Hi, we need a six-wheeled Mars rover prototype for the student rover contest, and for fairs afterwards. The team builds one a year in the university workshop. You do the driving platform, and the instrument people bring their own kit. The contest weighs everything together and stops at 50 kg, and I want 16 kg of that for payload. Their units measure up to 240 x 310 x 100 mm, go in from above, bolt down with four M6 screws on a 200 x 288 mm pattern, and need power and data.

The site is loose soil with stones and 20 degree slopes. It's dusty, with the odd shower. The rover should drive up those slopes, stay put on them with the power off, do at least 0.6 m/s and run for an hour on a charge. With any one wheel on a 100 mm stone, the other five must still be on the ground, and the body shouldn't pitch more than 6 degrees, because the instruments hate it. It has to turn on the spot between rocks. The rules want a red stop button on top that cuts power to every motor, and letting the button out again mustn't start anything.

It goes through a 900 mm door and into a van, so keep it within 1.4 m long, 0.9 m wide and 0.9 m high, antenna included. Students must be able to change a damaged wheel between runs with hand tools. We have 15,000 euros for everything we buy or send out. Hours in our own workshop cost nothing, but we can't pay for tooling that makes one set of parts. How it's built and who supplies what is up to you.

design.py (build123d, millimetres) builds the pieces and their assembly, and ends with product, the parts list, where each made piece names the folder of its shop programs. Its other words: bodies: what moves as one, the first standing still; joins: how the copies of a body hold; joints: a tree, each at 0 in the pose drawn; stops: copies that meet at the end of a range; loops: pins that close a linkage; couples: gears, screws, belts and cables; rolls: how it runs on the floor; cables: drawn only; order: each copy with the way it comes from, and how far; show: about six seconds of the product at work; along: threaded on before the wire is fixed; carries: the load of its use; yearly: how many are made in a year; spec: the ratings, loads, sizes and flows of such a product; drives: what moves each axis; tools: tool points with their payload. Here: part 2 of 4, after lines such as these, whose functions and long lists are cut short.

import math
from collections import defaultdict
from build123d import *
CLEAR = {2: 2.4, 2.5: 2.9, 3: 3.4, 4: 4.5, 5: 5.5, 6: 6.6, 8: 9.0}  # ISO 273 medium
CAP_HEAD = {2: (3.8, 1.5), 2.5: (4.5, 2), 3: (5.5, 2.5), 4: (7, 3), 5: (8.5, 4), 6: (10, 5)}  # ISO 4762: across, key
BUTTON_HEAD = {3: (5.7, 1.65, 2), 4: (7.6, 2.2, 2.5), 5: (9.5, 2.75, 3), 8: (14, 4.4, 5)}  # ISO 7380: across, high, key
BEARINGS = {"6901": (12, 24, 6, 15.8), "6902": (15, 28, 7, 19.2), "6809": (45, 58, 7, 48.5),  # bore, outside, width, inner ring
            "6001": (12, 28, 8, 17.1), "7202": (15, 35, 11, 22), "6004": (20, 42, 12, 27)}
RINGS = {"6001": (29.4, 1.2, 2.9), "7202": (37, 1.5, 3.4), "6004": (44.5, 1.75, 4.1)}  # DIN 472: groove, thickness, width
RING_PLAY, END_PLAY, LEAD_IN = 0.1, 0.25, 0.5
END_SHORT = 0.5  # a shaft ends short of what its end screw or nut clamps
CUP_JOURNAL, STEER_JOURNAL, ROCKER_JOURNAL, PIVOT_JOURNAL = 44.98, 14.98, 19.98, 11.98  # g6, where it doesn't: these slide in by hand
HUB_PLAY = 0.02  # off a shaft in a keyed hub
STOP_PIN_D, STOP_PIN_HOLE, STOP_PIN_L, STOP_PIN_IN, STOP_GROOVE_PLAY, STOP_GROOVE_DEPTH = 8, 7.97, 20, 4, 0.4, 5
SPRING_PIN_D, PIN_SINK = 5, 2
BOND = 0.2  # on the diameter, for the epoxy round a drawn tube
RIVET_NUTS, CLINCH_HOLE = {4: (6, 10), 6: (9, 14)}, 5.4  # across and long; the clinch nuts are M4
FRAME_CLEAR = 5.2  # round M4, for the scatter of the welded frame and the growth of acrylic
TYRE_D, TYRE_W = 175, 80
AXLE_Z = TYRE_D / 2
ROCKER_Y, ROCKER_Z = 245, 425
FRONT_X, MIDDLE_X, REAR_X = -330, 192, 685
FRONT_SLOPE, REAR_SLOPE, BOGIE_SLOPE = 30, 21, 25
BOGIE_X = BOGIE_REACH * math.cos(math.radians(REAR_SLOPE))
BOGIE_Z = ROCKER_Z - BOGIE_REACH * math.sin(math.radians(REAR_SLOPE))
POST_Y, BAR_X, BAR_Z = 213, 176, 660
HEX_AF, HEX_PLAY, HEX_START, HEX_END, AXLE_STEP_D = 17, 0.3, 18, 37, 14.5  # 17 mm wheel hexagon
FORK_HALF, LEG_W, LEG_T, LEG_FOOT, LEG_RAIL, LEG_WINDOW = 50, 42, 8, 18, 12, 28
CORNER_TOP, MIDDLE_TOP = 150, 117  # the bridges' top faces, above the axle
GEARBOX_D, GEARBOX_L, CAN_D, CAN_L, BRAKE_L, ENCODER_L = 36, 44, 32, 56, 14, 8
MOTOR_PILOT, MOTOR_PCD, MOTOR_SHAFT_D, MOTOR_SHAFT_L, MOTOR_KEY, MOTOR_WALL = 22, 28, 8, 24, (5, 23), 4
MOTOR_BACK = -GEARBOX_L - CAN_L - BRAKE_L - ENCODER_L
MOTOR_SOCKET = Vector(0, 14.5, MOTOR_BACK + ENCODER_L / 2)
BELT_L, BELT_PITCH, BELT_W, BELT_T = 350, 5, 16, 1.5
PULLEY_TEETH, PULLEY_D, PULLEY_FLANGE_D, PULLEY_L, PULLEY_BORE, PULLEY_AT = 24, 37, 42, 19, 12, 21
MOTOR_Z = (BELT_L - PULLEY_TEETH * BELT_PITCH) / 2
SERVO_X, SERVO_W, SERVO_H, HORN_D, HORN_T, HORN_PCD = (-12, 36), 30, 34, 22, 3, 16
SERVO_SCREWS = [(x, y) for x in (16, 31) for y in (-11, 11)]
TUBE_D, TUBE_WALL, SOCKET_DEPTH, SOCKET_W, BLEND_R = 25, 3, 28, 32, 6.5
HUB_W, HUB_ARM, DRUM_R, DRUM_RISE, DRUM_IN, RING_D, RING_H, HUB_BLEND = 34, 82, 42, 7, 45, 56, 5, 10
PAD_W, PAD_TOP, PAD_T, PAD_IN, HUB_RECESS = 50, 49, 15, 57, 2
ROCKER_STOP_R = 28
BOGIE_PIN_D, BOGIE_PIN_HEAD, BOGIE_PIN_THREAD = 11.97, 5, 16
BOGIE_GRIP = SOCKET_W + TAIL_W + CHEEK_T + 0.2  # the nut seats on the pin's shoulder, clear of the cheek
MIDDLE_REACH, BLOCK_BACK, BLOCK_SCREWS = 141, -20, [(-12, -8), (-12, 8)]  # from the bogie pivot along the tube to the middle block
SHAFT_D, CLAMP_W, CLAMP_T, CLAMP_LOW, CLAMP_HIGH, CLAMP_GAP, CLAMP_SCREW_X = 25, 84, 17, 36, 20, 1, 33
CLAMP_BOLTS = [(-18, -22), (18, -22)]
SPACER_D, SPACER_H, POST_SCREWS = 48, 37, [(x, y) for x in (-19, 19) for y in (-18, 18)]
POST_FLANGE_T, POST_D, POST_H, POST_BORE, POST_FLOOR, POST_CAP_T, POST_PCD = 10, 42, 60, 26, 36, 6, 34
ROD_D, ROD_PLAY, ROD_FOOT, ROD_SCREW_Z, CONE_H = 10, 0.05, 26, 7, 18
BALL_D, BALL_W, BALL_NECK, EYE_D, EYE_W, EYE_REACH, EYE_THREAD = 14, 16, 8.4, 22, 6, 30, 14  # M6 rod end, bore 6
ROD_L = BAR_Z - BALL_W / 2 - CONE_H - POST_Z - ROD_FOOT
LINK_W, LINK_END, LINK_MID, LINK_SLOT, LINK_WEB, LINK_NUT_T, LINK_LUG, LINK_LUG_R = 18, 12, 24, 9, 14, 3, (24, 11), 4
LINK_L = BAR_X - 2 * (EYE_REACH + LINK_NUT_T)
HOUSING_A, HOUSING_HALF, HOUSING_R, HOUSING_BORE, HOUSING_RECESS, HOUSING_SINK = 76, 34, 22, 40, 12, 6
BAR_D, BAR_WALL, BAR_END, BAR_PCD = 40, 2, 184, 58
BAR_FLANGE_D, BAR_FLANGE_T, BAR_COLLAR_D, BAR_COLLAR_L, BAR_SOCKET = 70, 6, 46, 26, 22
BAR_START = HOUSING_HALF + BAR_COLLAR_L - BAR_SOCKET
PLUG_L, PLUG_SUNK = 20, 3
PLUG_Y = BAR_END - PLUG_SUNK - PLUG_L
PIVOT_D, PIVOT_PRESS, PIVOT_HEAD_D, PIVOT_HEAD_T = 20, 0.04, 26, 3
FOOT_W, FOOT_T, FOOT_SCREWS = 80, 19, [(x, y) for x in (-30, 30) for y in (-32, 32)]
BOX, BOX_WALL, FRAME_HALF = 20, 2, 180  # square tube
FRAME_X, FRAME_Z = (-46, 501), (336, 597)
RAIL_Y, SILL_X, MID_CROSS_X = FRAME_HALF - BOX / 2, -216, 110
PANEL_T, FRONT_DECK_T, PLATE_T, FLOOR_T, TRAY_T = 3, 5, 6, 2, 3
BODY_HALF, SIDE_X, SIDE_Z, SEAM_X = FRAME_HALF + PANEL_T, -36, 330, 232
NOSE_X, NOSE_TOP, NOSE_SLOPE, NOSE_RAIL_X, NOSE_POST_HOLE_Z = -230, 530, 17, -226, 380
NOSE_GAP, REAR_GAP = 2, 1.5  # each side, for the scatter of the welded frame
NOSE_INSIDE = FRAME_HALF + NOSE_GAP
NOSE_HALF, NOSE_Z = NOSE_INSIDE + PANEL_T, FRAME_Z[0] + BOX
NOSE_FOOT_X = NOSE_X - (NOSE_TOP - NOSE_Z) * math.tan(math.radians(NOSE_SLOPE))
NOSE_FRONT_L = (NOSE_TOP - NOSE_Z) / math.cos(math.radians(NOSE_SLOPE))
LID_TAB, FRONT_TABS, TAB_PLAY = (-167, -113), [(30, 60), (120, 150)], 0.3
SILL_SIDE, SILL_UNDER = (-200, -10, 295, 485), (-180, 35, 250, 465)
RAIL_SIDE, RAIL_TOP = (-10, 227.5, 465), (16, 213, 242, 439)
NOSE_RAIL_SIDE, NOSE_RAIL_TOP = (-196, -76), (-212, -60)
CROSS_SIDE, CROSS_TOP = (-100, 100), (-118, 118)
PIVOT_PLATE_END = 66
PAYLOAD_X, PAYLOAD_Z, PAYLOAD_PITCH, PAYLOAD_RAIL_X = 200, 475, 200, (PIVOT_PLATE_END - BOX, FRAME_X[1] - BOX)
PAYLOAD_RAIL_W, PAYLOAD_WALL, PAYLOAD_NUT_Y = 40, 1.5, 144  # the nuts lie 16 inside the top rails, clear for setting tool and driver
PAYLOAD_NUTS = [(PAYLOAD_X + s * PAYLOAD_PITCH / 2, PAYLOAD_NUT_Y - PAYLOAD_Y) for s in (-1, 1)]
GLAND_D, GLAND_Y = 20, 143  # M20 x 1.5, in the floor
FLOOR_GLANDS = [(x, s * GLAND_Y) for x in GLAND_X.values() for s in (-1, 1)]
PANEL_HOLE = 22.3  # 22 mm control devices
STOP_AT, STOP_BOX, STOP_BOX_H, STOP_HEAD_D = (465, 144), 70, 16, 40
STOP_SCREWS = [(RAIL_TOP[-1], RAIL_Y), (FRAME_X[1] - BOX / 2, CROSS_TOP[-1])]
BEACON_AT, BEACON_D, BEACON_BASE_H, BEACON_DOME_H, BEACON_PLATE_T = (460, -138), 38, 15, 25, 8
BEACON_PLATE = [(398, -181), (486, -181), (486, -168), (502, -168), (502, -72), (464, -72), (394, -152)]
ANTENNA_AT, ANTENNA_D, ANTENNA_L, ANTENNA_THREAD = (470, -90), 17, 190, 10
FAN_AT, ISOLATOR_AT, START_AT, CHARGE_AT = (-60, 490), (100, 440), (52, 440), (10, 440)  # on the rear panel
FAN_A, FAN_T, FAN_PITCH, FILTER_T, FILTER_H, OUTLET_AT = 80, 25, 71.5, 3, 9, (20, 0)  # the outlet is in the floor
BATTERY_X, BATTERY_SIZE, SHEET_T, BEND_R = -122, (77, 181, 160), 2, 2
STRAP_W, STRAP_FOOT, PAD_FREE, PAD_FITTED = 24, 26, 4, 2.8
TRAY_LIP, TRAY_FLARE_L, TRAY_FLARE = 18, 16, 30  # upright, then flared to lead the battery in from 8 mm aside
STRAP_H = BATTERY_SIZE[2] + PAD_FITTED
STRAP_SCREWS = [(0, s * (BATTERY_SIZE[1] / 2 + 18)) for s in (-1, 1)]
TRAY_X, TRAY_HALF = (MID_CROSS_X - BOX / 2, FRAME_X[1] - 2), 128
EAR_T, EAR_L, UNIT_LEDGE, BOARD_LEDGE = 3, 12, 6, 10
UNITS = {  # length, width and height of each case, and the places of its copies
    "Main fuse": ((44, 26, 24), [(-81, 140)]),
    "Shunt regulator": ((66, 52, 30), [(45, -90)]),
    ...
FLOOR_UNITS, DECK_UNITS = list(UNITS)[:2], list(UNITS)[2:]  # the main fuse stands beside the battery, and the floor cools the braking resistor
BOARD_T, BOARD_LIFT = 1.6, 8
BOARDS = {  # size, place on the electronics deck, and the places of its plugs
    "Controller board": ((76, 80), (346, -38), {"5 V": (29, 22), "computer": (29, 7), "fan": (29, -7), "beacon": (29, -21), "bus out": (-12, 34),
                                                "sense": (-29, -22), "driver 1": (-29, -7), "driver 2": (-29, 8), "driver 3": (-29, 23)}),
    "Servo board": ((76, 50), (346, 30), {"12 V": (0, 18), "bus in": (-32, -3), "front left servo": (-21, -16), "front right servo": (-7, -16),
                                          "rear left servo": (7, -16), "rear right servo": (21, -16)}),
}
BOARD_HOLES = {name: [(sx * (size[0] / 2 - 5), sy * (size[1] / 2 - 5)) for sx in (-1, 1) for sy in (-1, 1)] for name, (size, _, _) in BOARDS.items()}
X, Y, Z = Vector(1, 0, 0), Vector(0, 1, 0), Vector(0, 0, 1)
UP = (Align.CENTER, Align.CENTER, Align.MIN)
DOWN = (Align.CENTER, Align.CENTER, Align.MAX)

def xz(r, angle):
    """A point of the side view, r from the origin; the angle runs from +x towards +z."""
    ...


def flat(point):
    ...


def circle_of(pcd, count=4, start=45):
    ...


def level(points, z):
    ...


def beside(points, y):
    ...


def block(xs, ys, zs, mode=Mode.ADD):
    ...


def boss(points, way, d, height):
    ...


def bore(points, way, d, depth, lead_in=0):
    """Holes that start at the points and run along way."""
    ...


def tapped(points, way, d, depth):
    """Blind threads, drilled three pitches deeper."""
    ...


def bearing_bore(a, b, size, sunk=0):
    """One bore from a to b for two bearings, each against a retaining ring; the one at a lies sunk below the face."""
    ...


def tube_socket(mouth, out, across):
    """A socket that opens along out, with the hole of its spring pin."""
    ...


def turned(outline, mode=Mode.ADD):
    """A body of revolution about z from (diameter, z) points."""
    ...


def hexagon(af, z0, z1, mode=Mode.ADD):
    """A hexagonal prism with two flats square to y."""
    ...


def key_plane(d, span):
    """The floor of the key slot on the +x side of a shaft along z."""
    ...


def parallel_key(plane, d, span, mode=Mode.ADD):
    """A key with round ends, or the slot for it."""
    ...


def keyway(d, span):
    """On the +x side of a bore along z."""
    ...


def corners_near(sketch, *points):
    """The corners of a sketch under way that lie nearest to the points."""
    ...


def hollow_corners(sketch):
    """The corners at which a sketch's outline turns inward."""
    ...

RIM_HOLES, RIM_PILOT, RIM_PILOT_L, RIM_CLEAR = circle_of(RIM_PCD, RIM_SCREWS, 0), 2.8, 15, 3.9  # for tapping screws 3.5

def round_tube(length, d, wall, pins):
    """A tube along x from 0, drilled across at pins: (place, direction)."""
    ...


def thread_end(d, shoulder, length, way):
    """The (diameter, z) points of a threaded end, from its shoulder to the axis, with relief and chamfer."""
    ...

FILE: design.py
def make_bogie_pin():
    shoulder = -BOGIE_GRIP
    with BuildPart() as pin:
        turned([(0, 0), (BOGIE_PIN_D, 0), (BOGIE_PIN_D, shoulder + LEAD_IN), (BOGIE_PIN_D - 1, shoulder), *thread_end(8, shoulder, BOGIE_PIN_THREAD, -1)])
        hexagon(HEX_AF, 0, BOGIE_PIN_HEAD)
    return pin.part


MIDDLE_MOUTH = Vector(BOGIE_X - MIDDLE_X, 0, BOGIE_Z - AXLE_Z) + xz(MIDDLE_REACH, 180 + BOGIE_SLOPE)


def make_middle_block():
    """Origin at the middle axle's height."""
    out, across = xz(1, BOGIE_SLOPE), xz(1, 90 + BOGIE_SLOPE)
    high, low = MIDDLE_MOUTH + across * SOCKET_W / 2, MIDDLE_MOUTH - across * SOCKET_W / 2
    with BuildPart() as top:
        with BuildSketch(Plane.XZ):
            Polygon((BLOCK_BACK, MIDDLE_TOP), (LEG_W / 2, MIDDLE_TOP), flat(low), flat(high), (BLOCK_BACK, high.Z), align=None)
        extrude(amount=SOCKET_W / 2, both=True)
        tube_socket(MIDDLE_MOUTH, out, Y)
        for side in (-Y, Y):
            bore([MIDDLE_MOUTH - out * SOCKET_DEPTH / 2 + side * SOCKET_W / 2], -side, SPRING_PIN_D, PIN_SINK, PIN_SINK)
        tapped(level(BLOCK_SCREWS, MIDDLE_TOP), Z, 5, 12)
    return top.part


SHAFT_SHOULDER = ROCKER_Y - DRUM_IN
HUB_BEARINGS = (-DRUM_IN, HUB_W / 2 + RING_H - HUB_RECESS)  # the outside faces of a hub's two bearings
SHAFT_END = ROCKER_Y + HUB_BEARINGS[1] - END_SHORT


def make_rocker_shaft():
    half = [(SHAFT_D, SHAFT_SHOULDER), (ROCKER_JOURNAL, SHAFT_SHOULDER), (ROCKER_JOURNAL, SHAFT_END - LEAD_IN), (19, SHAFT_END), (0, SHAFT_END)]
    with BuildPart() as shaft:
        turned([*[(d, -z) for d, z in half[::-1]], *half])
        for s in (-1, 1):
            tapped([(0, 0, s * SHAFT_END)], -Z * s, 8, 17)
    return shaft.part


def bearing_spacer(size, length, rib):
    """Lies between two inner rings, so that an end screw clamps both."""
    d, outside, _, over = BEARINGS[size]
    wall, across = math.floor(over) - 1, outside - 0.5
    with BuildPart() as spacer:
        turned([(0, 0), (wall, 0), (wall, rib - 1.5), (across, rib - 1.5), (across, rib + 1.5), (wall, rib + 1.5), (wall, length), (0, length)])
        bore([(0, 0, 0)], Z, d + 0.5, length, LEAD_IN)
    return spacer.part


ROCKER_SPACER_L = HUB_BEARINGS[1] - HUB_BEARINGS[0] - 2 * BEARINGS["6004"][2]
ROCKER_SPACER_RIB = ROCKER_SPACER_L / 2


def make_rocker_spacer():
    return bearing_spacer("6004", ROCKER_SPACER_L, ROCKER_SPACER_RIB)


def make_clamp_base():
    """From the frame's side at y = 0 outward along -y."""
    with BuildPart() as base:
        block((-CLAMP_W / 2, CLAMP_W / 2), (-CLAMP_T, 0), (-CLAMP_LOW, -CLAMP_GAP / 2))
        bore([(0, 0, 0)], -Y, SHAFT_D, CLAMP_T)
        bore(beside(CLAMP_BOLTS, 0), -Y, 6, CLAMP_T)
        bore([(0, 0, -ROCKER_STOP_R)], -Y, STOP_PIN_HOLE, CLAMP_T)
        tapped([(s * CLAMP_SCREW_X, -CLAMP_T / 2, -CLAMP_GAP / 2) for s in (-1, 1)], -Z, 6, 13)
    return base.part


def make_clamp_cap():
    tops = [(s * CLAMP_SCREW_X, -CLAMP_T / 2, CLAMP_HIGH) for s in (-1, 1)]
    with BuildPart() as cap:
        block((-CLAMP_W / 2, CLAMP_W / 2), (-CLAMP_T, 0), (CLAMP_GAP / 2, CLAMP_HIGH))
        bore([(0, 0, 0)], -Y, SHAFT_D, CLAMP_T)
        bore(tops, -Z, CLEAR[6], CLAMP_HIGH)
        bore(tops, -Z, 11, 6)
    return cap.part


# ================================================================ posts, links and differential
def make_post_spacer():
    with BuildPart() as spacer:
        Box(PAD_W, SPACER_D, SPACER_H, align=UP)
        fillet(spacer.edges().filter_by(Axis.Z), 1.5)
        for s in (-1, 1):  # a sunk pyramid in each broad face leaves a narrow rim
            face = Plane((0, s * SPACER_D / 2, SPACER_H / 2), x_dir=X, z_dir=Y * s)
            with BuildSketch(face):
                Rectangle(PAD_W - 8, SPACER_H - 4)
            with BuildSketch(face.offset(-12)):
                Rectangle(4, 3)
            loft(mode=Mode.SUBTRACT)
        bore(level(POST_SCREWS, 0), Z, CLEAR[4], SPACER_H)
    return spacer.part


def make_post_cylinder():
    with BuildPart() as post:
        with BuildSketch():
            RectangleRounded(PAD_W, SPACER_D, 1.5)
        extrude(amount=POST_FLANGE_T)
        Cylinder(POST_D / 2, POST_H, align=UP)
        bore([(0, 0, POST_H)], -Z, POST_BORE, POST_H - POST_FLOOR, LEAD_IN)
        bore([(0, 0, POST_FLOOR)], -Z, ROD_D, POST_FLOOR - ROD_FOOT, LEAD_IN)
        bore([(0, 0, 0)], Z, CLEAR[6], ROD_FOOT)
        bore([(0, 0, 0)], Z, 11, ROD_SCREW_Z)
        bore(level(POST_SCREWS, 0), Z, CLEAR[4], POST_FLANGE_T)
        tapped(level(circle_of(POST_PCD, start=-20), POST_H), -Z, 3, 8)
    return post.part


def make_post_cap():
    screws = level(circle_of(POST_PCD, start=-20), POST_CAP_T)
    with BuildPart() as cap:
        turned([(0, -3), (POST_BORE - 1.05, -3), (POST_BORE - 0.05, -2.5), (POST_BORE - 0.05, 0), (POST_D, 0), (POST_D, POST_CAP_T - LEAD_IN), (POST_D - 1, POST_CAP_T), (0, POST_CAP_T)])
        bore([(0, 0, POST_CAP_T)], -Z, ROD_D, POST_CAP_T + 3)
        bore([(0, 0, POST_CAP_T)], -Z, ROD_D + 4, 2)
        bore(screws, -Z, CLEAR[3], POST_CAP_T)
        bore(screws, -Z, 6, 3)
    return cap.part


def make_post_rod():
    with BuildPart() as rod:
        Cylinder((ROD_D - ROD_PLAY) / 2, ROD_L, align=UP)
        chamfer(rod.edges().filter_by(GeomType.CIRCLE), LEAD_IN)
        for z, way in ((0, Z), (ROD_L, -Z)):
            tapped([(0, 0, z)], way, 6, 14)
    return rod.part


def make_post_cone():
    with BuildPart() as cone:
        turned([(6.2, 0), (12, 0), (12, CONE_H / 2), (BALL_NECK + 0.6, CONE_H), (6.2, CONE_H)])
    return cone.part


def make_link_frame():
    half = LINK_L / 2
    with BuildPart() as link:
        with BuildSketch(Plane.XZ) as side:
            with BuildLine():
                for s in (-1, 1):
                    ThreePointArc((-half, s * LINK_END / 2), (0, s * LINK_MID / 2), (half, s * LINK_END / 2))
                    Line((s * half, -LINK_END / 2), (s * half, LINK_END / 2))
            make_face()
            with Locations(*[(s * LINK_LUG[0], s * LINK_LUG[1]) for s in (-1, 1)]):
                Circle(LINK_LUG_R)
            fillet(hollow_corners(side), 3.5)
            RectangleRounded(18, 8, 3, mode=Mode.SUBTRACT)
        extrude(amount=LINK_W / 2, both=True)
        with BuildSketch():
            SlotOverall(LINK_L - 2 * LINK_WEB, LINK_SLOT)
        extrude(amount=LINK_MID, both=True, mode=Mode.SUBTRACT)
        bore([(-half, 0, 0)], X, 6.2, LINK_L)
    return link.part


def make_differential_foot():
    with BuildPart() as foot:
        with BuildSketch():
            RectangleRounded(HOUSING_A, FOOT_W, 3)
        extrude(amount=FOOT_T)
        bore([(0, 0, 0)], Z, PIVOT_D, FOOT_T)
        bore([(0, 0, 0)], Z, PIVOT_HEAD_D + 1, PIVOT_HEAD_T)
        bore(level(FOOT_SCREWS, 0), Z, CLEAR[5], FOOT_T)
    return foot.part


PIVOT_BEARINGS = (-HOUSING_A / 2, HOUSING_A / 2 - HOUSING_SINK)  # the outside faces of the two bearings
PIVOT_FOOT, PIVOT_TOP = FRAME_Z[1] - BAR_Z, PIVOT_BEARINGS[1] - END_SHORT
PIVOT_SPACER_L, PIVOT_SPACER_RIB = PIVOT_BEARINGS[1] - PIVOT_BEARINGS[0] - 2 * BEARINGS["6001"][2], 6


def make_differential_spacer():
    return bearing_spacer("6001", PIVOT_SPACER_L, PIVOT_SPACER_RIB)


def make_differential_shaft():
    low, head, d = -HOUSING_A / 2, PIVOT_FOOT + PIVOT_HEAD_T, PIVOT_D + PIVOT_PRESS
    with BuildPart() as shaft:  # pressed up through its foot as far as the head
        turned([(0, PIVOT_TOP), (11.4, PIVOT_TOP), (PIVOT_JOURNAL, PIVOT_TOP - 0.3), (PIVOT_JOURNAL, low), (16, low), (16, low - 1), (d - 1, low - 1), (d, low - 2),
                (d, head), (PIVOT_HEAD_D, head), (PIVOT_HEAD_D, PIVOT_FOOT + 0.2), (0, PIVOT_FOOT + 0.2)])
        tapped([(0, 0, PIVOT_TOP)], -Z, 8, 13)
    return shaft.part


def make_differential_housing():
    half = HOUSING_A / 2
    with BuildPart() as housing:
        with BuildSketch(Plane.XZ):
            RectangleRounded(HOUSING_A, HOUSING_A, HOUSING_R)
        extrude(amount=HOUSING_HALF, both=True)
        bearing_bore(Z * half, -Z * half, "6001", HOUSING_SINK)
        for s in (-1, 1):
            bore([(0, s * HOUSING_HALF, 0)], -Y * s, HOUSING_BORE, HOUSING_HALF + 1, LEAD_IN)
            tapped(beside(circle_of(BAR_PCD), s * HOUSING_HALF), -Y * s, 4, 12)
            bore([(s * half, 0, 0)], -X * s, 30, HOUSING_RECESS)
    return housing.part


def make_bar_flange():
    pilot = HOUSING_BORE - 0.05
    with BuildPart() as flange:
        turned([(0, -3), (pilot - 1, -3), (pilot, -2.5), (pilot, 0), (BAR_FLANGE_D, 0), (BAR_FLANGE_D, BAR_FLANGE_T - 1), (BAR_FLANGE_D - 2, BAR_FLANGE_T),
                (BAR_COLLAR_D, BAR_FLANGE_T), (BAR_COLLAR_D, BAR_COLLAR_L - 1), (BAR_COLLAR_D - 2, BAR_COLLAR_L), (0, BAR_COLLAR_L)])
        bore([(0, 0, BAR_COLLAR_L)], -Z, BAR_D + BOND, BAR_SOCKET, LEAD_IN)
        bore([(0, 0, -3)], Z, 32, BAR_COLLAR_L)
        bore(level(circle_of(BAR_PCD), 0), Z, CLEAR[4], BAR_FLANGE_T)
        bore([(BAR_COLLAR_D, 0, BAR_COLLAR_L - BAR_SOCKET / 2)], -X, SPRING_PIN_D, 2 * BAR_COLLAR_D)
    return flange.part


def make_bar_tube():
    return round_tube(BAR_END - BAR_START, BAR_D, BAR_WALL, [(BAR_SOCKET / 2, Z), (PLUG_Y + PLUG_L / 2 - BAR_START, Z)])


def make_bar_plug():
    d, tip = BAR_D - 2 * BAR_WALL - 0.3, POST_Y - BALL_W / 2 - PLUG_Y
    with BuildPart() as plug:
        turned([(0, 0), (d - 2, 0), (d, 1), (d, PLUG_L - 1), (d - 2, PLUG_L), (18, PLUG_L), (18, PLUG_L + 7), (BALL_NECK + 1, tip), (0, tip)])
        tapped([(0, 0, tip)], -Z, 6, 16)
        bore([(d, 0, PLUG_L / 2)], -X, SPRING_PIN_D, 2 * d)
    return plug.part


# ================================================================ frame: tubes along x, drilled for rivet nuts in their +y and +z walls
def square_tube(x0, x1, width=BOX, wall=BOX_WALL):
    with BuildSketch(Plane.YZ.offset(x0)) as section:
        Rectangle(width, BOX)
        Rectangle(width - 2 * wall, BOX - 2 * wall, mode=Mode.SUBTRACT)
    extrude(section.sketch, x1 - x0)


def frame_tube(x0, x1, side=(), top=()):
    with BuildPart() as tube:
        square_tube(x0, x1)
        for way, holes in ((Y, side), (Z, top)):
            if holes:
                bore([X * x + way * BOX / 2 for x in holes], -way, RIVET_NUTS[4][0], BOX_WALL, LEAD_IN)
    return tube.part


def make_sill():
    return frame_tube(SILL_X, FRAME_X[1], SILL_SIDE, SILL_UNDER)


def make_top_rail():
    return frame_tube(*FRAME_X, RAIL_SIDE, RAIL_TOP)


def make_nose_rail():
    return frame_tube(NOSE_RAIL_X, FRAME_X[0], NOSE_RAIL_SIDE, NOSE_RAIL_TOP)


def make_cross_tube():
    return frame_tube(BOX - FRAME_HALF, FRAME_HALF - BOX, CROSS_SIDE, CROSS_TOP)


def make_upright():
    return frame_tube(NOSE_Z, FRAME_Z[1] - BOX)


def make_nose_post():
    return frame_tube(NOSE_Z, NOSE_TOP - BOX, top=[NOSE_POST_HOLE_Z])


def make_payload_rail():
    """A payload of up to 240 x 310 x 100 is lowered level behind the cross plate, slid forward on the two rails, and bolted down from above with four M6 screws."""
    with BuildPart() as rail:
        square_tube(*PAYLOAD_RAIL_X, PAYLOAD_RAIL_W, PAYLOAD_WALL)
        for wall in (-Z, Z):  # drilled through, so that one piece serves both sides
            bore(level(PAYLOAD_NUTS, wall.Z * BOX / 2), -wall, RIVET_NUTS[6][0], PAYLOAD_WALL, LEAD_IN)
    return rail.part


# ================================================================ plates and panels: flat, from z = 0 to their thickness
def between(xs, ys, mode=Mode.ADD):
    with Locations((min(xs), min(ys))):
        Rectangle(abs(xs[1] - xs[0]), abs(ys[1] - ys[0]), align=Align.MIN, mode=mode)


def pierce(points, d):
    with Locations(*points):
        Circle(d / 2, mode=Mode.SUBTRACT)


def grille(at):
    """Slots over the round of a fan or filter."""
    for k in range(-3, 4):
        with Locations((at[0], at[1] + 10 * k)):
            SlotOverall(round(2 * math.sqrt((FAN_A / 2 - 3) ** 2 - (10 * k) ** 2)), 6, mode=Mode.SUBTRACT)


def make_pivot_plate():
    x0 = FRAME_X[0] + BOX
    with BuildPart() as plate:
        with BuildSketch():
            between((x0, PIVOT_PLATE_END), (NOSE_Z, FRAME_Z[1] - BOX))
            pierce([(0, ROCKER_Z)], SHAFT_D + 1)
            pierce([(x, ROCKER_Z + z) for x, z in CLAMP_BOLTS], CLEAR[6])
            with Locations(((x0 + PIVOT_PLATE_END) / 2, ROCKER_Z + 86)):
                RectangleRounded(60, 96, 12, mode=Mode.SUBTRACT)
        extrude(amount=PLATE_T)
    return plate.part


def make_cross_plate():
    with BuildPart() as plate:
        with BuildSketch():
            Rectangle(HOUSING_A + 4, 2 * (FRAME_HALF - BOX))
            pierce(FOOT_SCREWS, 5)
        extrude(amount=PLATE_T)
    return plate.part


FLOOR_SCREWS = [(x, s * RAIL_Y) for x in SILL_UNDER for s in (-1, 1)]
SIDE_SCREWS = [(x, FRAME_Z[0] + BOX / 2) for x in SILL_SIDE[1:]] + [(x, FRAME_Z[1] - BOX / 2) for x in RAIL_SIDE]
REAR_SCREWS = [(y, z) for y in CROSS_SIDE for z in (FRAME_Z[0] + BOX / 2, FRAME_Z[1] - BOX / 2)]
STEP_SCREWS = [(y, FRAME_Z[1] - BOX / 2) for y in CROSS_SIDE]
FRONT_DECK_SCREWS = [(x, s * RAIL_Y) for x in RAIL_TOP[:2] for s in (-1, 1)]
REAR_DECK_SCREWS = [(RAIL_TOP[2], s * RAIL_Y) for s in (-1, 1)]
BEACON_SCREWS = [(x, -y) for x, y in STOP_SCREWS]
LID_SCREWS = [(x, s * RAIL_Y) for x in NOSE_RAIL_TOP for s in (-1, 1)]
NOSE_SIDE_SCREWS = [*[(x, NOSE_TOP - BOX / 2) for x in NOSE_RAIL_SIDE], (SILL_X + BOX / 2, NOSE_POST_HOLE_Z)]
TRAY_SCREWS = [(x, y) for x in (MID_CROSS_X, FRAME_X[1] - BOX / 2) for y in CROSS_TOP]
FAN_HOLES = [(sx * FAN_PITCH / 2, sy * FAN_PITCH / 2) for sx in (-1, 1) for sy in (-1, 1)]
FAN_SCREWS, OUTLET_SCREWS = ([(at[0] + x, at[1] + y) for x, y in FAN_HOLES] for at in (FAN_AT, OUTLET_AT))
UNIT_SCREWS = {name: [[(x + s * (size[0] + EAR_L) / 2, y) for s in (-1, 1)] for x, y in places] for name, (size, places) in UNITS.items()}
FLOOR_NUTS = [(BATTERY_X + x, y) for x, y in STRAP_SCREWS]
FLOOR_THREADS, TRAY_THREADS = ([p for name in names for pair in UNIT_SCREWS[name] for p in pair] for names in (FLOOR_UNITS, DECK_UNITS))
BOARD_THREADS = [(at[0] + x, at[1] + y) for name, (_, at, _) in BOARDS.items() for x, y in BOARD_HOLES[name]]


def make_floor():
    with BuildPart() as floor:
        with BuildSketch():
            between((SILL_X, FRAME_X[1]), (-FRAME_HALF, FRAME_HALF))
            pierce(FLOOR_SCREWS, FRAME_CLEAR)
            pierce(FLOOR_NUTS + OUTLET_SCREWS, CLINCH_HOLE)
            pierce(FLOOR_THREADS, 3)
            pierce(FLOOR_GLANDS, GLAND_D + 0.3)
            grille(OUTLET_AT)
        extrude(amount=FLOOR_T)
    return floor.part


def make_electronics_deck():
    with BuildPart() as deck:
        with BuildSketch() as outline:
            between(TRAY_X, (-TRAY_HALF, TRAY_HALF))
            fillet(outline.vertices(), 5)
            pierce(TRAY_SCREWS, FRAME_CLEAR)
            pierce(TRAY_THREADS + BOARD_THREADS, 3)
            cases = [(size, at, UNIT_LEDGE) for name in DECK_UNITS for size, places in [UNITS[name]] for at in places]
            for size, at, ledge in cases + [(size, at, BOARD_LEDGE) for size, at, _ in BOARDS.values()]:  # a window under each saves weight and lets air by
                with Locations(at):
                    RectangleRounded(size[0] - 2 * ledge, size[1] - 2 * ledge, 4, mode=Mode.SUBTRACT)
        extrude(amount=TRAY_T)
    return deck.part


def make_side_panel():
    with BuildPart() as panel:
        with BuildSketch():
            between((SIDE_X, FRAME_X[1] + PANEL_T), (SIDE_Z, FRAME_Z[1]))
            between((SIDE_X, CLAMP_W / 2 + 1), (ROCKER_Z - CLAMP_LOW - 1, ROCKER_Z + CLAMP_HIGH + 1), Mode.SUBTRACT)
            pierce(SIDE_SCREWS, FRAME_CLEAR)
        extrude(amount=PANEL_T)
    return panel.part


def make_rear_panel():
    with BuildPart() as panel:
        with BuildSketch():
            between((REAR_GAP - FRAME_HALF, FRAME_HALF - REAR_GAP), (SIDE_Z, FRAME_Z[1]))
            pierce(REAR_SCREWS, FRAME_CLEAR)
            pierce(FAN_SCREWS, CLEAR[4])
            pierce([ISOLATOR_AT, START_AT, CHARGE_AT], PANEL_HOLE)
            grille(FAN_AT)
        extrude(amount=PANEL_T)
    return panel.part


def make_step_panel():
    with BuildPart() as panel:
        with BuildSketch():
            between((-BODY_HALF, BODY_HALF), (NOSE_TOP + 0.5, FRAME_Z[1]))
            pierce(STEP_SCREWS, FRAME_CLEAR)
        extrude(amount=PANEL_T)
    return panel.part


def make_front_deck():
    with BuildPart() as deck:
        with BuildSketch() as outline:
            between((FRAME_X[0] - PANEL_T, SEAM_X - 0.5), (-BODY_HALF, BODY_HALF))
            fillet(outline.vertices(), 2)
            pierce(FRONT_DECK_SCREWS, FRAME_CLEAR)
            between((BAR_X - HOUSING_A / 2 - 1, SEAM_X), (-FOOT_W / 2 - 1, FOOT_W / 2 + 1), Mode.SUBTRACT)  # slides off forward, past the foot
        extrude(amount=FRONT_DECK_T)
    return deck.part


def make_rear_deck():
    with BuildPart() as deck:
        with BuildSketch() as outline:
            between((SEAM_X + 0.5, FRAME_X[1] + PANEL_T), (-BODY_HALF, BODY_HALF))
            fillet(outline.vertices(), 2)
            between((BAR_X + HOUSING_A / 2 + 1, SEAM_X + 1), (-FOOT_W / 2, FOOT_W / 2))  # closes the front deck's notch
            pierce(REAR_DECK_SCREWS + STOP_SCREWS + BEACON_SCREWS, FRAME_CLEAR)
            pierce([BEACON_AT], PANEL_HOLE)
            pierce([ANTENNA_AT], ANTENNA_THREAD + 0.5)
            with Locations(STOP_AT):
                RectangleRounded(32, 32, 2, mode=Mode.SUBTRACT)  # for the contact block
        extrude(amount=PANEL_T)
    return deck.part


def make_nose_lid():
    with BuildPart() as lid:
        with BuildSketch() as outline:
            between((NOSE_X, FRAME_X[0] - PANEL_T - 0.5), (-NOSE_HALF, NOSE_HALF))
            fillet(outline.vertices().group_by(Axis.X)[0], 3)
            for s in (-1, 1):
                between((LID_TAB[0] - 1, LID_TAB[1] + 1), (s * (NOSE_INSIDE - 1), s * NOSE_HALF), Mode.SUBTRACT)
            pierce(LID_SCREWS, FRAME_CLEAR)
        extrude(amount=PANEL_T)
    return lid.part


def make_nose_side():
    with BuildPart() as panel:
        with BuildSketch():
            Polygon((NOSE_FOOT_X, NOSE_Z), (FRAME_X[0] - 1, NOSE_Z), (FRAME_X[0] - 1, NOSE_TOP), (NOSE_X, NOSE_TOP), align=None)
            between(LID_TAB, (NOSE_TOP, NOSE_TOP + PANEL_T))
            with Locations(Pos(NOSE_FOOT_X, NOSE_Z) * Rot(0, 0, -NOSE_SLOPE)):
                for low, high in FRONT_TABS:
                    between((-1, PANEL_T), (low - TAB_PLAY, high + TAB_PLAY), Mode.SUBTRACT)
            pierce(NOSE_SIDE_SCREWS, FRAME_CLEAR)
        extrude(amount=PANEL_T)
    return panel.part


def make_nose_front():
    """x runs across the nose, y up its slope."""
    with BuildPart() as panel:
        with BuildSketch():
            between((-NOSE_INSIDE, NOSE_INSIDE), (1, NOSE_FRONT_L - 0.2))
            for tab in FRONT_TABS:
                between((-NOSE_HALF, NOSE_HALF), tab)
        extrude(amount=PANEL_T)
    return panel.part


def make_nose_chin():
    with BuildPart() as panel:
        with BuildSketch():
            between((NOSE_FOOT_X + 4.2, SILL_X - 0.5), (-NOSE_INSIDE, NOSE_INSIDE))
        extrude(amount=PANEL_T)
    return panel.part

def make_beacon_plate():
    with BuildPart() as plate:
        with BuildSketch() as outline:
            Polygon(*BEACON_PLATE, align=None)
            fillet(outline.vertices(), 3)
            between((420, 422), (-FRAME_HALF - 1, -158), Mode.SUBTRACT)
            pierce(BEACON_SCREWS, FRAME_CLEAR)
            pierce([BEACON_AT], PANEL_HOLE)
            pierce([ANTENNA_AT], ANTENNA_THREAD + 0.5)
        extrude(amount=BEACON_PLATE_T)
    return plate.part


def bent_strip(plane, outside, inside, width):
    """A bent sheet from the corners of its two faces; at each bend the convex face takes the larger radius."""
    with BuildSketch(plane) as section:
        Polygon(*outside, *inside[::-1], align=None)
        hollow = hollow_corners(section)
        bends = corners_near(section, *outside[1:-1], *inside[1:-1])
        convex = [(v.X, v.Y) for v in bends if all(v.distance_to(h) > 0.1 for h in hollow)]
        fillet(hollow, BEND_R)
        fillet(corners_near(section, *convex), BEND_R + SHEET_T)
    extrude(section.sketch, width / 2, both=True)


TRAY_INSIDE, STRAP_INSIDE = BATTERY_SIZE[0] / 2 + 0.5, BATTERY_SIZE[1] / 2 + 0.5
STRAP_END = STRAP_INSIDE + SHEET_T + STRAP_FOOT


def make_battery_tray():
    a, b, flare = TRAY_INSIDE, TRAY_INSIDE + SHEET_T, xz(TRAY_FLARE_L, 90 - TRAY_FLARE)
    knee = Vector(b, 0, TRAY_LIP)
    outside = [(b, 0), flat(knee), flat(knee + flare)]
    inside = [(a, SHEET_T), (a, TRAY_LIP + SHEET_T * math.tan(math.radians(TRAY_FLARE / 2))), flat(knee + flare + xz(SHEET_T, 180 - TRAY_FLARE))]
    with BuildPart() as tray:
        bent_strip(Plane.XZ, *([(-x, z) for x, z in half[::-1]] + half for half in (outside, inside)), 2 * STRAP_END)
        bore(level(STRAP_SCREWS, 0), Z, CLEAR[4], SHEET_T)
    return tray.part


def make_battery_strap():
    a, b, high = STRAP_INSIDE, STRAP_INSIDE + SHEET_T, STRAP_H
    with BuildPart() as strap:
        bent_strip(Plane.YZ, [(-STRAP_END, 0), (-a, 0), (-a, high), (a, high), (a, 0), (STRAP_END, 0)],
                   [(-STRAP_END, SHEET_T), (-b, SHEET_T), (-b, high + SHEET_T), (b, high + SHEET_T), (b, SHEET_T), (STRAP_END, SHEET_T)], STRAP_W)
        bore(level(STRAP_SCREWS, 0), Z, CLEAR[4], SHEET_T)
    return strap.part


def bare_board(name):
    with BuildPart() as board:
        with BuildSketch():
            Rectangle(*BOARDS[name][0])
            pierce(BOARD_HOLES[name], 3.2)
        extrude(amount=BOARD_T)
    return board.part


def make_controller_board():
    return bare_board("Controller board")


def make_servo_board():
    return bare_board("Servo board")


# ================================================================ bought parts
def shank(d, length):
    return [(d, 0), (d, 0.1 * d - length), (0.8 * d, -length), (0, -length)]


def make_cap_screw(d, length):
    across, key = CAP_HEAD[d]
    with BuildPart() as screw:
        turned([(0, d), (0.9 * across, d), (across, 0.9 * d), (across, 0), *shank(d, length)])
        hexagon(key, 0.45 * d, d, Mode.SUBTRACT)
    return screw.part


def make_button_screw(d, length):
    across, high, key = BUTTON_HEAD[d]
    with BuildPart() as screw:
        turned([(0, high), (0.45 * across, high), (0.88 * across, 0.42 * high), (across, 0.15 * high), (across, 0), *shank(d, length)])
        hexagon(key, 0.35 * high, high, Mode.SUBTRACT)
    return screw.part


def make_set_screw(d, length):
    with BuildPart() as screw:
        turned([(0, 0), *shank(d, length)])
        hexagon(d / 2, -0.45 * d, 0, Mode.SUBTRACT)
    return screw.part


def make_tapping_screw(d, length):
    with BuildPart() as screw:
        turned([(0, 0.83 * d), (1.3 * d, 0.83 * d), (1.88 * d, 0.48 * d), (1.88 * d, 0), (d, 0), (d, 0.8 * d - length), (0.2 * d, -length), (0, -length)])
        for long, short in ((0.5, 0.1), (0.1, 0.5)):
            block((-long * d, long * d), (-short * d, short * d), (0.4 * d, d), Mode.SUBTRACT)
    return screw.part


def make_ring(bore_d, outside, thick):
    with BuildPart() as ring:
        turned([(bore_d, 0), (outside, 0), (outside, thick), (bore_d, thick)])
    return ring.part


def make_nut(d, af, thick):
    with BuildPart() as nut:
        hexagon(af, 0, thick)
        bore([(0, 0, 0)], Z, d, thick)
    return nut.part


def make_lock_nut():
    with BuildPart() as nut:
        hexagon(13, 0, 6.8)
        turned([(0, 6.8), (12.2, 6.8), (10.4, 9.2), (0, 9.2)])
        bore([(0, 0, 0)], Z, 8, 9.2)
    return nut.part


def make_key(d, span):
    with BuildPart() as key:
        parallel_key(Plane.XY, d, span)
    return key.part


def make_retaining_ring(size):
    """For a bore; open towards +x."""
    groove, thick, wide = RINGS[size]
    eyes = [flat(xz(groove / 2 - wide + 0.2, s * 20)) for s in (-1, 1)]
    with BuildPart() as ring:
        with BuildSketch():
            Circle(groove / 2 - 0.01)
            Circle(groove / 2 - wide, mode=Mode.SUBTRACT)
            with Locations(*eyes):
                Circle(1.8)
            pierce(eyes, 1.7)
            between((0, groove), (-0.07 * groove, 0.07 * groove), Mode.SUBTRACT)
        extrude(amount=thick)
    return ring.part


def make_rivet_nut(d):
    across, long = RIVET_NUTS[d]
    with BuildPart() as nut:
        turned([(d + 0.4, 0), (across + 2 * LEAD_IN, 0), (across, -LEAD_IN), (across, -long), (d, -long), (d, -3), (d + 0.4, -3)])
    return nut.part


def make_clinch_nut():
    with BuildPart() as nut:
        turned([(4, -0.9), (CLINCH_HOLE, -0.9), (CLINCH_HOLE, 0), (7.9, 0), (7.9, 2), (4, 2)])
    return nut.part


def make_dowel(d, length):
    with BuildPart() as pin:
        Cylinder(d / 2, length, align=UP)
        chamfer(pin.edges().filter_by(GeomType.CIRCLE), 0.5)
    return pin.part


def make_spring_pin(length):
    with BuildPart() as pin:
        Cylinder(SPRING_PIN_D / 2, length)
        Cylinder(SPRING_PIN_D / 2 - 1, length, mode=Mode.SUBTRACT)
        block((0, SPRING_PIN_D), (-0.25, 0.25), (-length, length), Mode.SUBTRACT)
    return pin.part


def ball_path(size, gap=0):
    """The (diameter, z) points of the parting between a bearing's rings. That of an angular-contact bearing slopes, as it bears thrust one way."""
    _, _, width, over = BEARINGS[size]
    slope = [(over + 4, 0), (over + 4, width / 2 - 1), (over, width / 2 + 1)] if size == "7202" else [(over, 0)]
    return [(d + gap, z) for d, z in [*slope, (over, width)]]


def make_inner_ring(size):
    d, _, width, _ = BEARINGS[size]
    with BuildPart() as ring:
        turned([(d + 0.6, 0), *ball_path(size), (d + 0.6, width), (d, width - 0.3), (d, 0.3)])
    return ring.part


def make_outer_ring(size):
    _, outside, width, _ = BEARINGS[size]
    with BuildPart() as ring:
        turned([(outside - 0.6, 0), (outside, 0.3), (outside, width - 0.3), (outside - 0.6, width), *ball_path(size, 0.5)[::-1]])
    return ring.part


def make_gearmotor():
    """Its face at z = 0, its shaft towards +z; behind the can come the brake and the encoder."""
    seam, cap = -GEARBOX_L - CAN_L, MOTOR_BACK + ENCODER_L
    with BuildPart() as motor:
        turned([(0, 2), (MOTOR_PILOT - 0.05, 2), (MOTOR_PILOT - 0.05, 0), (GEARBOX_D, 0), (GEARBOX_D, -GEARBOX_L), (CAN_D, -GEARBOX_L), (CAN_D, seam), (CAN_D - 1, seam - 0.5),
                (CAN_D, seam - 1), (CAN_D, cap), (CAN_D - 3, cap), (CAN_D - 3, MOTOR_BACK + 1), (CAN_D - 5, MOTOR_BACK), (0, MOTOR_BACK)])
        block((-CAN_D, CAN_D), (9, CAN_D), (MOTOR_BACK, cap), Mode.SUBTRACT)
        block((-6, 6), (9, MOTOR_SOCKET.Y), (MOTOR_BACK + 1, cap - 1))  # the keyed socket for motor, brake and encoder
        bore([(0, 0, 2)], -Z, MOTOR_SHAFT_D + 0.05, 14)
        bore(level(circle_of(MOTOR_PCD), 0), -Z, 3, 7)
    return motor.part


def make_motor_shaft():
    d = MOTOR_SHAFT_D - HUB_PLAY
    with BuildPart() as shaft:
        turned([(0, -11.9), (d, -11.9), (d, MOTOR_SHAFT_L - LEAD_IN), (d - 1, MOTOR_SHAFT_L), (0, MOTOR_SHAFT_L)])
        parallel_key(key_plane(MOTOR_SHAFT_D, MOTOR_KEY), MOTOR_SHAFT_D, MOTOR_KEY)  # sold with its key
    return shaft.part


def make_pulley():
    """With one flange: those of a pair lie on opposite sides, so that the slack belt slides on."""
    with BuildPart() as pulley:
        turned([(0, 0), (PULLEY_FLANGE_D, 0), (PULLEY_FLANGE_D, 1), (PULLEY_D, 1), (PULLEY_D, PULLEY_L - LEAD_IN), (PULLEY_D - 1, PULLEY_L), (0, PULLEY_L)])
        with BuildSketch(Plane.XY.offset(1)):
            with PolarLocations(PULLEY_D / 2, PULLEY_TEETH):
                Polygon((-1.1, -1.3), (0.1, -1.85), (0.1, 1.85), (-1.1, 1.3), align=None)
        extrude(amount=PULLEY_L, mode=Mode.SUBTRACT)
        for z, way in ((0, Z), (PULLEY_L, -Z)):
            bore([(0, 0, z)], way, PULLEY_BORE, PULLEY_L / 2, 0.3)
        keyway(PULLEY_BORE, (0, PULLEY_L))
    return pulley.part


def make_belt():
    with BuildPart() as belt:
        with BuildSketch():
            with Locations((0, MOTOR_Z / 2)):
                SlotCenterToCenter(MOTOR_Z, PULLEY_D + 2 * BELT_T, rotation=90)
                SlotCenterToCenter(MOTOR_Z, PULLEY_D + 0.04, rotation=90, mode=Mode.SUBTRACT)
        extrude(amount=BELT_W)
    return belt.part


SERVO_PLUG, SERVO_PLUG_L = Vector(8, SERVO_W / 2 + 1, 14), 4


def make_servo():
    with BuildPart() as servo:
        with BuildSketch() as plan:
            between(SERVO_X, (-SERVO_W / 2, SERVO_W / 2))
            chamfer(plan.vertices(), 3)
        extrude(amount=SERVO_H - 4)
        with BuildSketch(Plane.XY.offset(SERVO_H - 4)):
            with Locations((sum(SERVO_X) / 2, 0)):
                RectangleRounded(SERVO_X[1] - SERVO_X[0] - 3, SERVO_W - 3, 6)
        extrude(amount=4)
        chamfer(servo.edges().group_by(Axis.Z)[-1], 1)
        bore([(SERVO_X[1] - 11, 0, SERVO_H)], -Z, 13, 1)
        bore([(SERVO_X[1] - 11, 0, SERVO_H)], -Z, 5, 4)
        for s in (-1, 1):  # bus sockets
            block((SERVO_PLUG.X - 6, SERVO_PLUG.X + 6), (0, s * SERVO_PLUG.Y), (SERVO_PLUG.Z - 3, SERVO_PLUG.Z + 3))
        bore([(0, 0, 0)], Z, 8.05, 8)
        bore(level(SERVO_SCREWS, 0), Z, 2.5, 8)
    return servo.part


def make_servo_plug():
    with BuildPart() as plug:
        Box(10, 4, SERVO_PLUG_L, align=UP)
    return plug.part


def make_servo_horn():
    with BuildPart() as horn:
        turned([(0, -HORN_T), (HORN_D - HUB_PLAY, -HORN_T), (HORN_D - HUB_PLAY, -0.2), (8, -0.2), (8, 7.9), (0, 7.9)])
        bore(level(circle_of(HORN_PCD), -HORN_T), Z, 2, HORN_T)
    return horn.part


def make_rod_end():
    """Its eye at the origin about z, its shank along +x."""
    with BuildPart() as eye:
        Cylinder(EYE_D / 2, EYE_W)
        boss([X * (EYE_D / 2 - 1.5)], X, 9, EYE_REACH - EYE_D / 2 + 1.5)
        boss([X * (EYE_REACH - 12)], X, 11, 12)
        Sphere(BALL_D / 2 + 0.03, mode=Mode.SUBTRACT)
        bore([X * EYE_REACH], -X, 6, EYE_THREAD)
    return eye.part


def make_rod_end_ball():
    with BuildPart() as ball:
        Sphere(BALL_D / 2)
        Cylinder(BALL_NECK / 2, BALL_W)
        Cylinder(3.02, BALL_W, mode=Mode.SUBTRACT)
    return ball.part


LINK_ROD_L = LINK_L + 2 * (LINK_NUT_T + 12)


def make_link_rod():
    with BuildPart() as rod:
        Cylinder(3, LINK_ROD_L, align=DOWN)
    return rod.part


def make_gland():
    with BuildPart() as gland:
        turned([(0, -10), (GLAND_D, -10), (GLAND_D, 0), (23, 0), (23, 14), (17, 19), (0, 19)])
        hexagon(24, 0, 3)
        hexagon(24, 6, 13)
        bore([(0, 0, -10)], Z, 13, 29)
    return gland.part


LOOM_D, THIN_D, LOOM_LIFT, THIN_LIFT = 12, 7, 18, 16.5


def make_cable_tie(r, lift):
    """Round a tube along x and a bundle of radius r that lies lift above its axis."""
    with BuildPart() as tie:
        with BuildSketch(Plane.YZ):
            for grow, mode in ((1, Mode.ADD), (0.02, Mode.SUBTRACT)):
                lean = math.degrees(math.asin((TUBE_D / 2 - r) / lift))
                low, high = flat(xz(TUBE_D / 2 + grow, lean)), flat(xz(r + grow, lean) + Z * lift)
                with BuildLine():
                    ThreePointArc((-low[0], low[1]), (0, -TUBE_D / 2 - grow), low)
                    Line(low, high)
                    ThreePointArc(high, (0, lift + r + grow), (-high[0], high[1]))
                    Line((-high[0], high[1]), (-low[0], low[1]))
                make_face(mode=mode)
        extrude(amount=2, both=True)
        block((-2.8, 2.8), (-2.5, 2.5), (lift + r + 0.5, lift + r + 4))
    return tie.part


CLIP_BORE, CLIP_LIFT = 8, 7


def make_cable_clip():
    with BuildPart() as clip:
        Box(16, 16, 2, align=UP)
        boss([(-3, 0, CLIP_LIFT)], X, CLIP_BORE + 3, 6)
        bore([(-3, 0, CLIP_LIFT)], X, CLIP_BORE, 6)
    return clip.part


def make_wheel_plug():
    with BuildPart() as plug:
        Box(18, 26, 13, align=UP)
        fillet(plug.edges().filter_by(Axis.X).group_by(Axis.Z)[-1], 3)
        block((-3, 3), (-4, 4), (13, 15))
    return plug.part


def make_stop_box():
    with BuildPart() as box:
        with BuildSketch():
            RectangleRounded(STOP_BOX, STOP_BOX, 7)
        extrude(amount=STOP_BOX_H)
        fillet(box.edges().group_by(Axis.Z)[-1], 2)
        with BuildSketch(Plane.XY.offset(STOP_BOX_H)):
            RectangleRounded(STOP_BOX - 9, STOP_BOX - 9, 4)
        extrude(amount=-2, mode=Mode.SUBTRACT)
        with BuildSketch():
            RectangleRounded(40, 40, 4)
        extrude(amount=STOP_BOX_H - 5, mode=Mode.SUBTRACT)
        bore([(0, 0, 0)], Z, PANEL_HOLE, STOP_BOX_H)
        bore([(s * (x - STOP_AT[0]), y - STOP_AT[1], 0) for x, y in STOP_SCREWS for s in (-1, 1)], Z, CLEAR[4], STOP_BOX_H)
        bore([(-STOP_BOX / 2, 0, -3)], X, 22, 6)  # the notch of the cable knock-out
    return box.part


STOP_COLLAR_TOP, CONTACT_LOW = STOP_BOX_H + 16, -30


def make_stop_switch():
    with BuildPart() as switch:
        turned([(0, 0), (22, 0), (22, STOP_BOX_H - 2), (29, STOP_BOX_H - 2), (29, STOP_COLLAR_TOP - 2), (26, STOP_COLLAR_TOP), (0, STOP_COLLAR_TOP)])
        block((-14, 14), (-14, 14), (CONTACT_LOW, STOP_BOX_H - 5))
        bore([(0, 0, STOP_COLLAR_TOP)], -Z, 18.1, 12)
    return switch.part


def make_stop_mushroom():
    low = STOP_COLLAR_TOP + 5
    with BuildPart() as head:
        turned([(0, STOP_COLLAR_TOP - 6), (18, STOP_COLLAR_TOP - 6), (18, low), (30, low), (STOP_HEAD_D, low + 5), (STOP_HEAD_D, low + 10), (STOP_HEAD_D - 6, low + 13), (16, low + 14.5), (0, low + 14.5)])
    return head.part


def make_beacon_base():
    with BuildPart() as base:
        turned([(0, -22), (22, -22), (22, 0), (BEACON_D, 0), (BEACON_D, BEACON_BASE_H), (0, BEACON_BASE_H)])
    return base.part


def make_beacon_dome():
    with BuildPart() as dome:
        Cylinder(BEACON_D / 2, BEACON_DOME_H, align=UP)
        fillet(dome.edges().sort_by(Axis.Z)[-1], 15)
        turned([(0, 0), (BEACON_D - 4, 0), (BEACON_D - 4, 14), (16, BEACON_DOME_H - 4), (0, BEACON_DOME_H - 4)], Mode.SUBTRACT)
    return dome.part


def make_antenna():
    with BuildPart() as antenna:
        turned([(0, -22), (ANTENNA_THREAD, -22), (ANTENNA_THREAD, 0), (ANTENNA_D + 1, 0), (ANTENNA_D + 1, 14), (ANTENNA_D, 14), (ANTENNA_D, ANTENNA_L - 16),
                (ANTENNA_D + 1, ANTENNA_L - 16), (ANTENNA_D + 1, ANTENNA_L - 1), (ANTENNA_D - 1, ANTENNA_L), (0, ANTENNA_L)])
    return antenna.part


def make_isolator():
    with BuildPart() as switch:
        turned([(0, -32), (44, -32), (44, 0), (22, 0), (22, 12), (0, 12)])
        block((-2.5, 2.5), (-10, 10), (12, 26))
        boss([(s * 12, 0, -32) for s in (-1, 1)], -Z, 8, 10)
    return switch.part


START_BACK, CHARGE_BACK, PANEL_THREAD = -40, -28, 14


def make_start_button():
    with BuildPart() as button:
        turned([(0, START_BACK), (20, START_BACK), (20, -PANEL_THREAD), (22, -PANEL_THREAD), (22, 0), (29, 0), (29, 6), (27, 8), (23, 8), (23, 6), (0, 6)])
    return button.part


def make_charge_socket():
    with BuildPart() as socket:  # under its dust cap
        turned([(0, CHARGE_BACK), (18, CHARGE_BACK), (18, -PANEL_THREAD), (22, -PANEL_THREAD), (22, 0), (28, 0), (28, 3), (24, 3), (24, 12), (22, 13), (0, 13)])
    return socket.part


def make_filter_frame():
    with BuildPart() as frame:
        with BuildSketch():
            RectangleRounded(FAN_A + 4, FAN_A + 4, 5)
            pierce(FAN_HOLES, CLEAR[4])
        extrude(amount=FILTER_T)
        with BuildSketch():
            Circle(FAN_A / 2)
            grille((0, 0))
        extrude(amount=FILTER_H)
        bore([(0, 0, 0)], Z, FAN_A - 4, FILTER_H - 2)
    return frame.part


def make_filter_mat():
    with BuildPart() as mat:
        Cylinder(FAN_A / 2 - 2, FILTER_H - 2, align=UP)
    return mat.part


def make_fan():
    with BuildPart() as fan:
        with BuildSketch():
            RectangleRounded(FAN_A, FAN_A, 4)
            Circle(FAN_A / 2 - 2, mode=Mode.SUBTRACT)
            pierce(FAN_HOLES, 3.4)
        extrude(amount=FAN_T)
        boss([(0, 0, 3)], Z, 32, FAN_T - 3)
        with PolarLocations(0, 4, 45):
            block((0, FAN_A / 2 - 1), (-1.5, 1.5), (FAN_T - 2, FAN_T))
        with PolarLocations(25, 7), Locations((0, 0, 12)):
            Box(22, 20, 1.2, rotation=(40, 0, 0))
    return fan.part


BATTERY_AT, BATTERY_SOCKET, SHROUD = Vector(BATTERY_X, 0, FRAME_Z[0] + SHEET_T), Vector(25, 60, BATTERY_SIZE[2]), (10, 20, 10)


def make_battery():
    with BuildPart() as battery:
        Box(*BATTERY_SIZE, align=UP)
        fillet(battery.edges(), 3)
        with Locations(BATTERY_SOCKET):  # both poles lie deep in a keyed socket
            Box(*SHROUD, align=UP)
    return battery.part


def make_battery_plug():
    with BuildPart() as plug:  # its leads leave towards +y
        Box(SHROUD[0] + 6, SHROUD[1] + 4, SHROUD[2] + 9, align=UP)
        Box(SHROUD[0] - 0.04, SHROUD[1] - 0.04, SHROUD[2], align=UP, mode=Mode.SUBTRACT)  # it grips the socket's shroud
    return plug.part


def make_battery_pad():
    with BuildPart() as pad:  # at its free thickness; the strap squeezes it by 30 %
        Box(STRAP_W, BATTERY_SIZE[1] - 21, PAD_FREE, align=UP)
    return pad.part


def make_unit(name, fins=0):
    """A cased electrical unit with two ears, and a row of terminals along each end of its top."""
    long, wide, high = UNITS[name][0]
    with BuildPart() as unit:
        Box(long, wide, high - 6, align=UP)
        fillet(unit.edges().filter_by(Axis.Z), 2)
        with BuildSketch():
            RectangleRounded(long + 2 * EAR_L, 16, 4)
            pierce([(s * (long + EAR_L) / 2, 0) for s in (-1, 1)], CLEAR[3])
        extrude(amount=EAR_T)
        with Locations((0, 0, high - 6)):
            with GridLocations(long - 12, 0, 2, 1):
                Box(9, wide - 8, 6, align=UP)
            if fins:
                with GridLocations(0, (wide - 8) / (fins - 1), 1, fins):
                    Box(long - 28, 1.5, 6, align=UP)
    return unit.part


def make_board_pillar():
    with BuildPart() as pillar:
        hexagon(5.5, 0, BOARD_LIFT)
        boss([(0, 0, 0)], -Z, 3, 5)
        bore([(0, 0, BOARD_LIFT)], -Z, 3, 6)
    return pillar.part


# ================================================================ where each copy stands, in the order of assembly
# Every screw that goes into metal in the suspension, steering and drives is set with medium threadlocker.
# Every round tube is bonded into its socket with epoxy, and its spring pin is driven before that sets.
PLACES, BODIES, JOINS, ORDER = defaultdict(list), defaultdict(list, frame=[]), [], []
JOINTS, STOPS, LOOPS, COUPLES, DRIVES, WHEELS, CABLES = [], [], [], [], [], [], []
WORLD = Location()


def aim(at, z_dir, x_dir=None):
    return Plane(Vector(at), x_dir=x_dir, z_dir=z_dir).location


def spot(frame, point=(0, 0, 0)):
    return (frame * Pos(Vector(point))).position


def heading(frame, way):
    return spot(frame, way) - frame.position


def numbers(vector):
    return [round(v, 4) for v in vector]


class Stage:
    """A unit that is built on the bench, or the rover itself. Places and ways are given in the stage's frame."""

    def __init__(self, name, body, frame=WORLD):
        self.name, self.body, self.frame, self.steps = name, body, frame, []

    def copy(self, piece, place=WORLD, body=None):
        PLACES[piece].append(self.frame * place)
        BODIES[body or self.body].append(name := f"{piece}-{len(PLACES[piece])}")
        return name

    def step(self, names, way=None, travel=0):
        self.steps.append({"put": names, **({"from": numbers(heading(self.frame, way)), "travel": travel} if self.steps else {})})
        return names

    def put(self, piece, place=WORLD, way=None, travel=0, body=None):
        return self.step([self.copy(piece, place, body)], way, travel)[0]

    def screws(self, piece, points, way, body=None):
        """Heads at the points; way leads out of the holes."""
        return self.step([self.copy(piece, aim(p, way), body) for p in points], way, float(piece.split("x")[-1]) + 4)

    def from_above(self, *aside):
        """The last step is done inside the body: its copies come in over the frame."""
        last = self.steps[-1]
        last["path"] = [numbers(Vector(last.pop("from")) * (last.pop("travel") + 20)), *aside, [0, 0, 260]]

    def tied(self, piece, place, how, body=None):
        self.steps.append({"put": [name := self.copy(piece, place, body)], "in_place": how})
        return name

    def fit(self, stage, way, travel):
        ORDER.append({"group": stage.name, "steps": stage.steps})
        self.step(["@" + stage.name], way, travel)

    def rings(self, size, place, way, shaft_body, body=None):
        """Puts a bearing in from way, and gives the names of its outer and its inner ring."""
        return self.step([self.copy(f"Bearing {size} outer ring", place, body), self.copy(f"Bearing {size} inner ring", place, shaft_body)], way, 20)

    def bearing(self, size, mouth, inward, housing, shaft_body, body=None):
        """Presses a bearing into its housing, up to a shoulder or retaining ring, and gives the name of its inner ring."""
        place = aim(mouth, inward)
        if size in RINGS:
            join("snap", self.put(f"Retaining ring {BEARINGS[size][1]}", place * Pos(0, 0, BEARINGS[size][2]), -inward, 20, body), housing)
        outer, inner = self.rings(size, place, -inward, shaft_body, body)
        join("press", outer, housing)
        return inner

    def key(self, piece, shaft, place, d, span, body=None):
        """Taps a key into the slot of a shaft that stands at place."""
        join("press", self.put(piece, place * key_plane(d, span).location, heading(place, X), 12, body), shaft)

    def pin(self, at, way, socket, length=32):
        join("press", self.put(f"Spring pin 5x{length}", aim(at, way), way, 50), socket)

    def tube(self, piece, mouth, out, socket, across):
        """Bonds a tube into a socket and pins it."""
        name = self.put(piece, aim(mouth - out * SOCKET_DEPTH, across, out), out, SOCKET_DEPTH + 5)
        join("glue", name, socket)
        self.pin(mouth - out * SOCKET_DEPTH / 2, across, socket)
        return name

    def tube_end(self, piece, place, tube, mouth, out, across):
        """Bonds a block on to a tube's free end and pins it; out is the way that the tube runs."""
        name = self.put(piece, place, out, SOCKET_DEPTH + 5)
        join("glue", tube, name)
        self.pin(mouth + out * SOCKET_DEPTH / 2, across, name)
        return name


def join(how, one, *others):
    JOINS.extend([one, other, how] for other in others)


def hinge(name, on, moves, at, axis, **more):
    JOINTS.append({"name": name, "type": "hinge", "on": on, "moves": moves, "at": numbers(at), "axis": numbers(axis), **more})


def cable(d, finish, *route):
    """route: (body, point) or (body, point, direction); without a direction it follows its neighbours."""
    points = [Vector(r[1]) for r in route]
    ways = [Vector(r[2]) if len(r) > 2 else (points[min(k + 1, len(route) - 1)] - p).normalized() + (p - points[max(k - 1, 0)]).normalized() if 0 < k < len(route) - 1
            else points[min(k + 1, len(route) - 1)] - points[max(k - 1, 0)] for k, (r, p) in enumerate(zip(route, points))]
    CABLES.append({"d": d, "finish": finish, "through": [[r[0], numbers(p), numbers(w.normalized())] for r, p, w in zip(route, points, ways)]})


WHEEL_TORQUE, WHEEL_PEAK, WHEEL_SPEED = 6.5, 12, 480  # 24 V, 70 W, 100:1, 80 rpm: 0.73 m/s; the spring-applied brake holds 10 N m at the wheel
STEER_TORQUE, STEER_PEAK, STEER_SPEED = 2.4, 4.8, 135  # half the servo's stall torque at half its free speed, for the seconds that steering takes


def open_wheel(tag, frame, rim):
    """A rim with its tyre, still without the cover."""
    wheel = Stage(f"{tag} wheel", f"{tag} wheel", frame)
    barrel = wheel.put(rim)
    tyre, _ = wheel.step([wheel.copy("Tyre"), wheel.copy("Tyre foam")], Z, TYRE_W + 5)
    join("glue", tyre, barrel)
    WHEELS.append([f"{tag} wheel", tyre])
    return wheel


def cover_screws(wheel):
    wheel.screws("Tapping screw 3.5x16", level(RIM_HOLES, TYRE_W / 2), Z)


def leg_place(y, out):
    """A leg whose inner face lies at y, its outer face towards out."""
    return aim(Y * y, out, Z.cross(out))
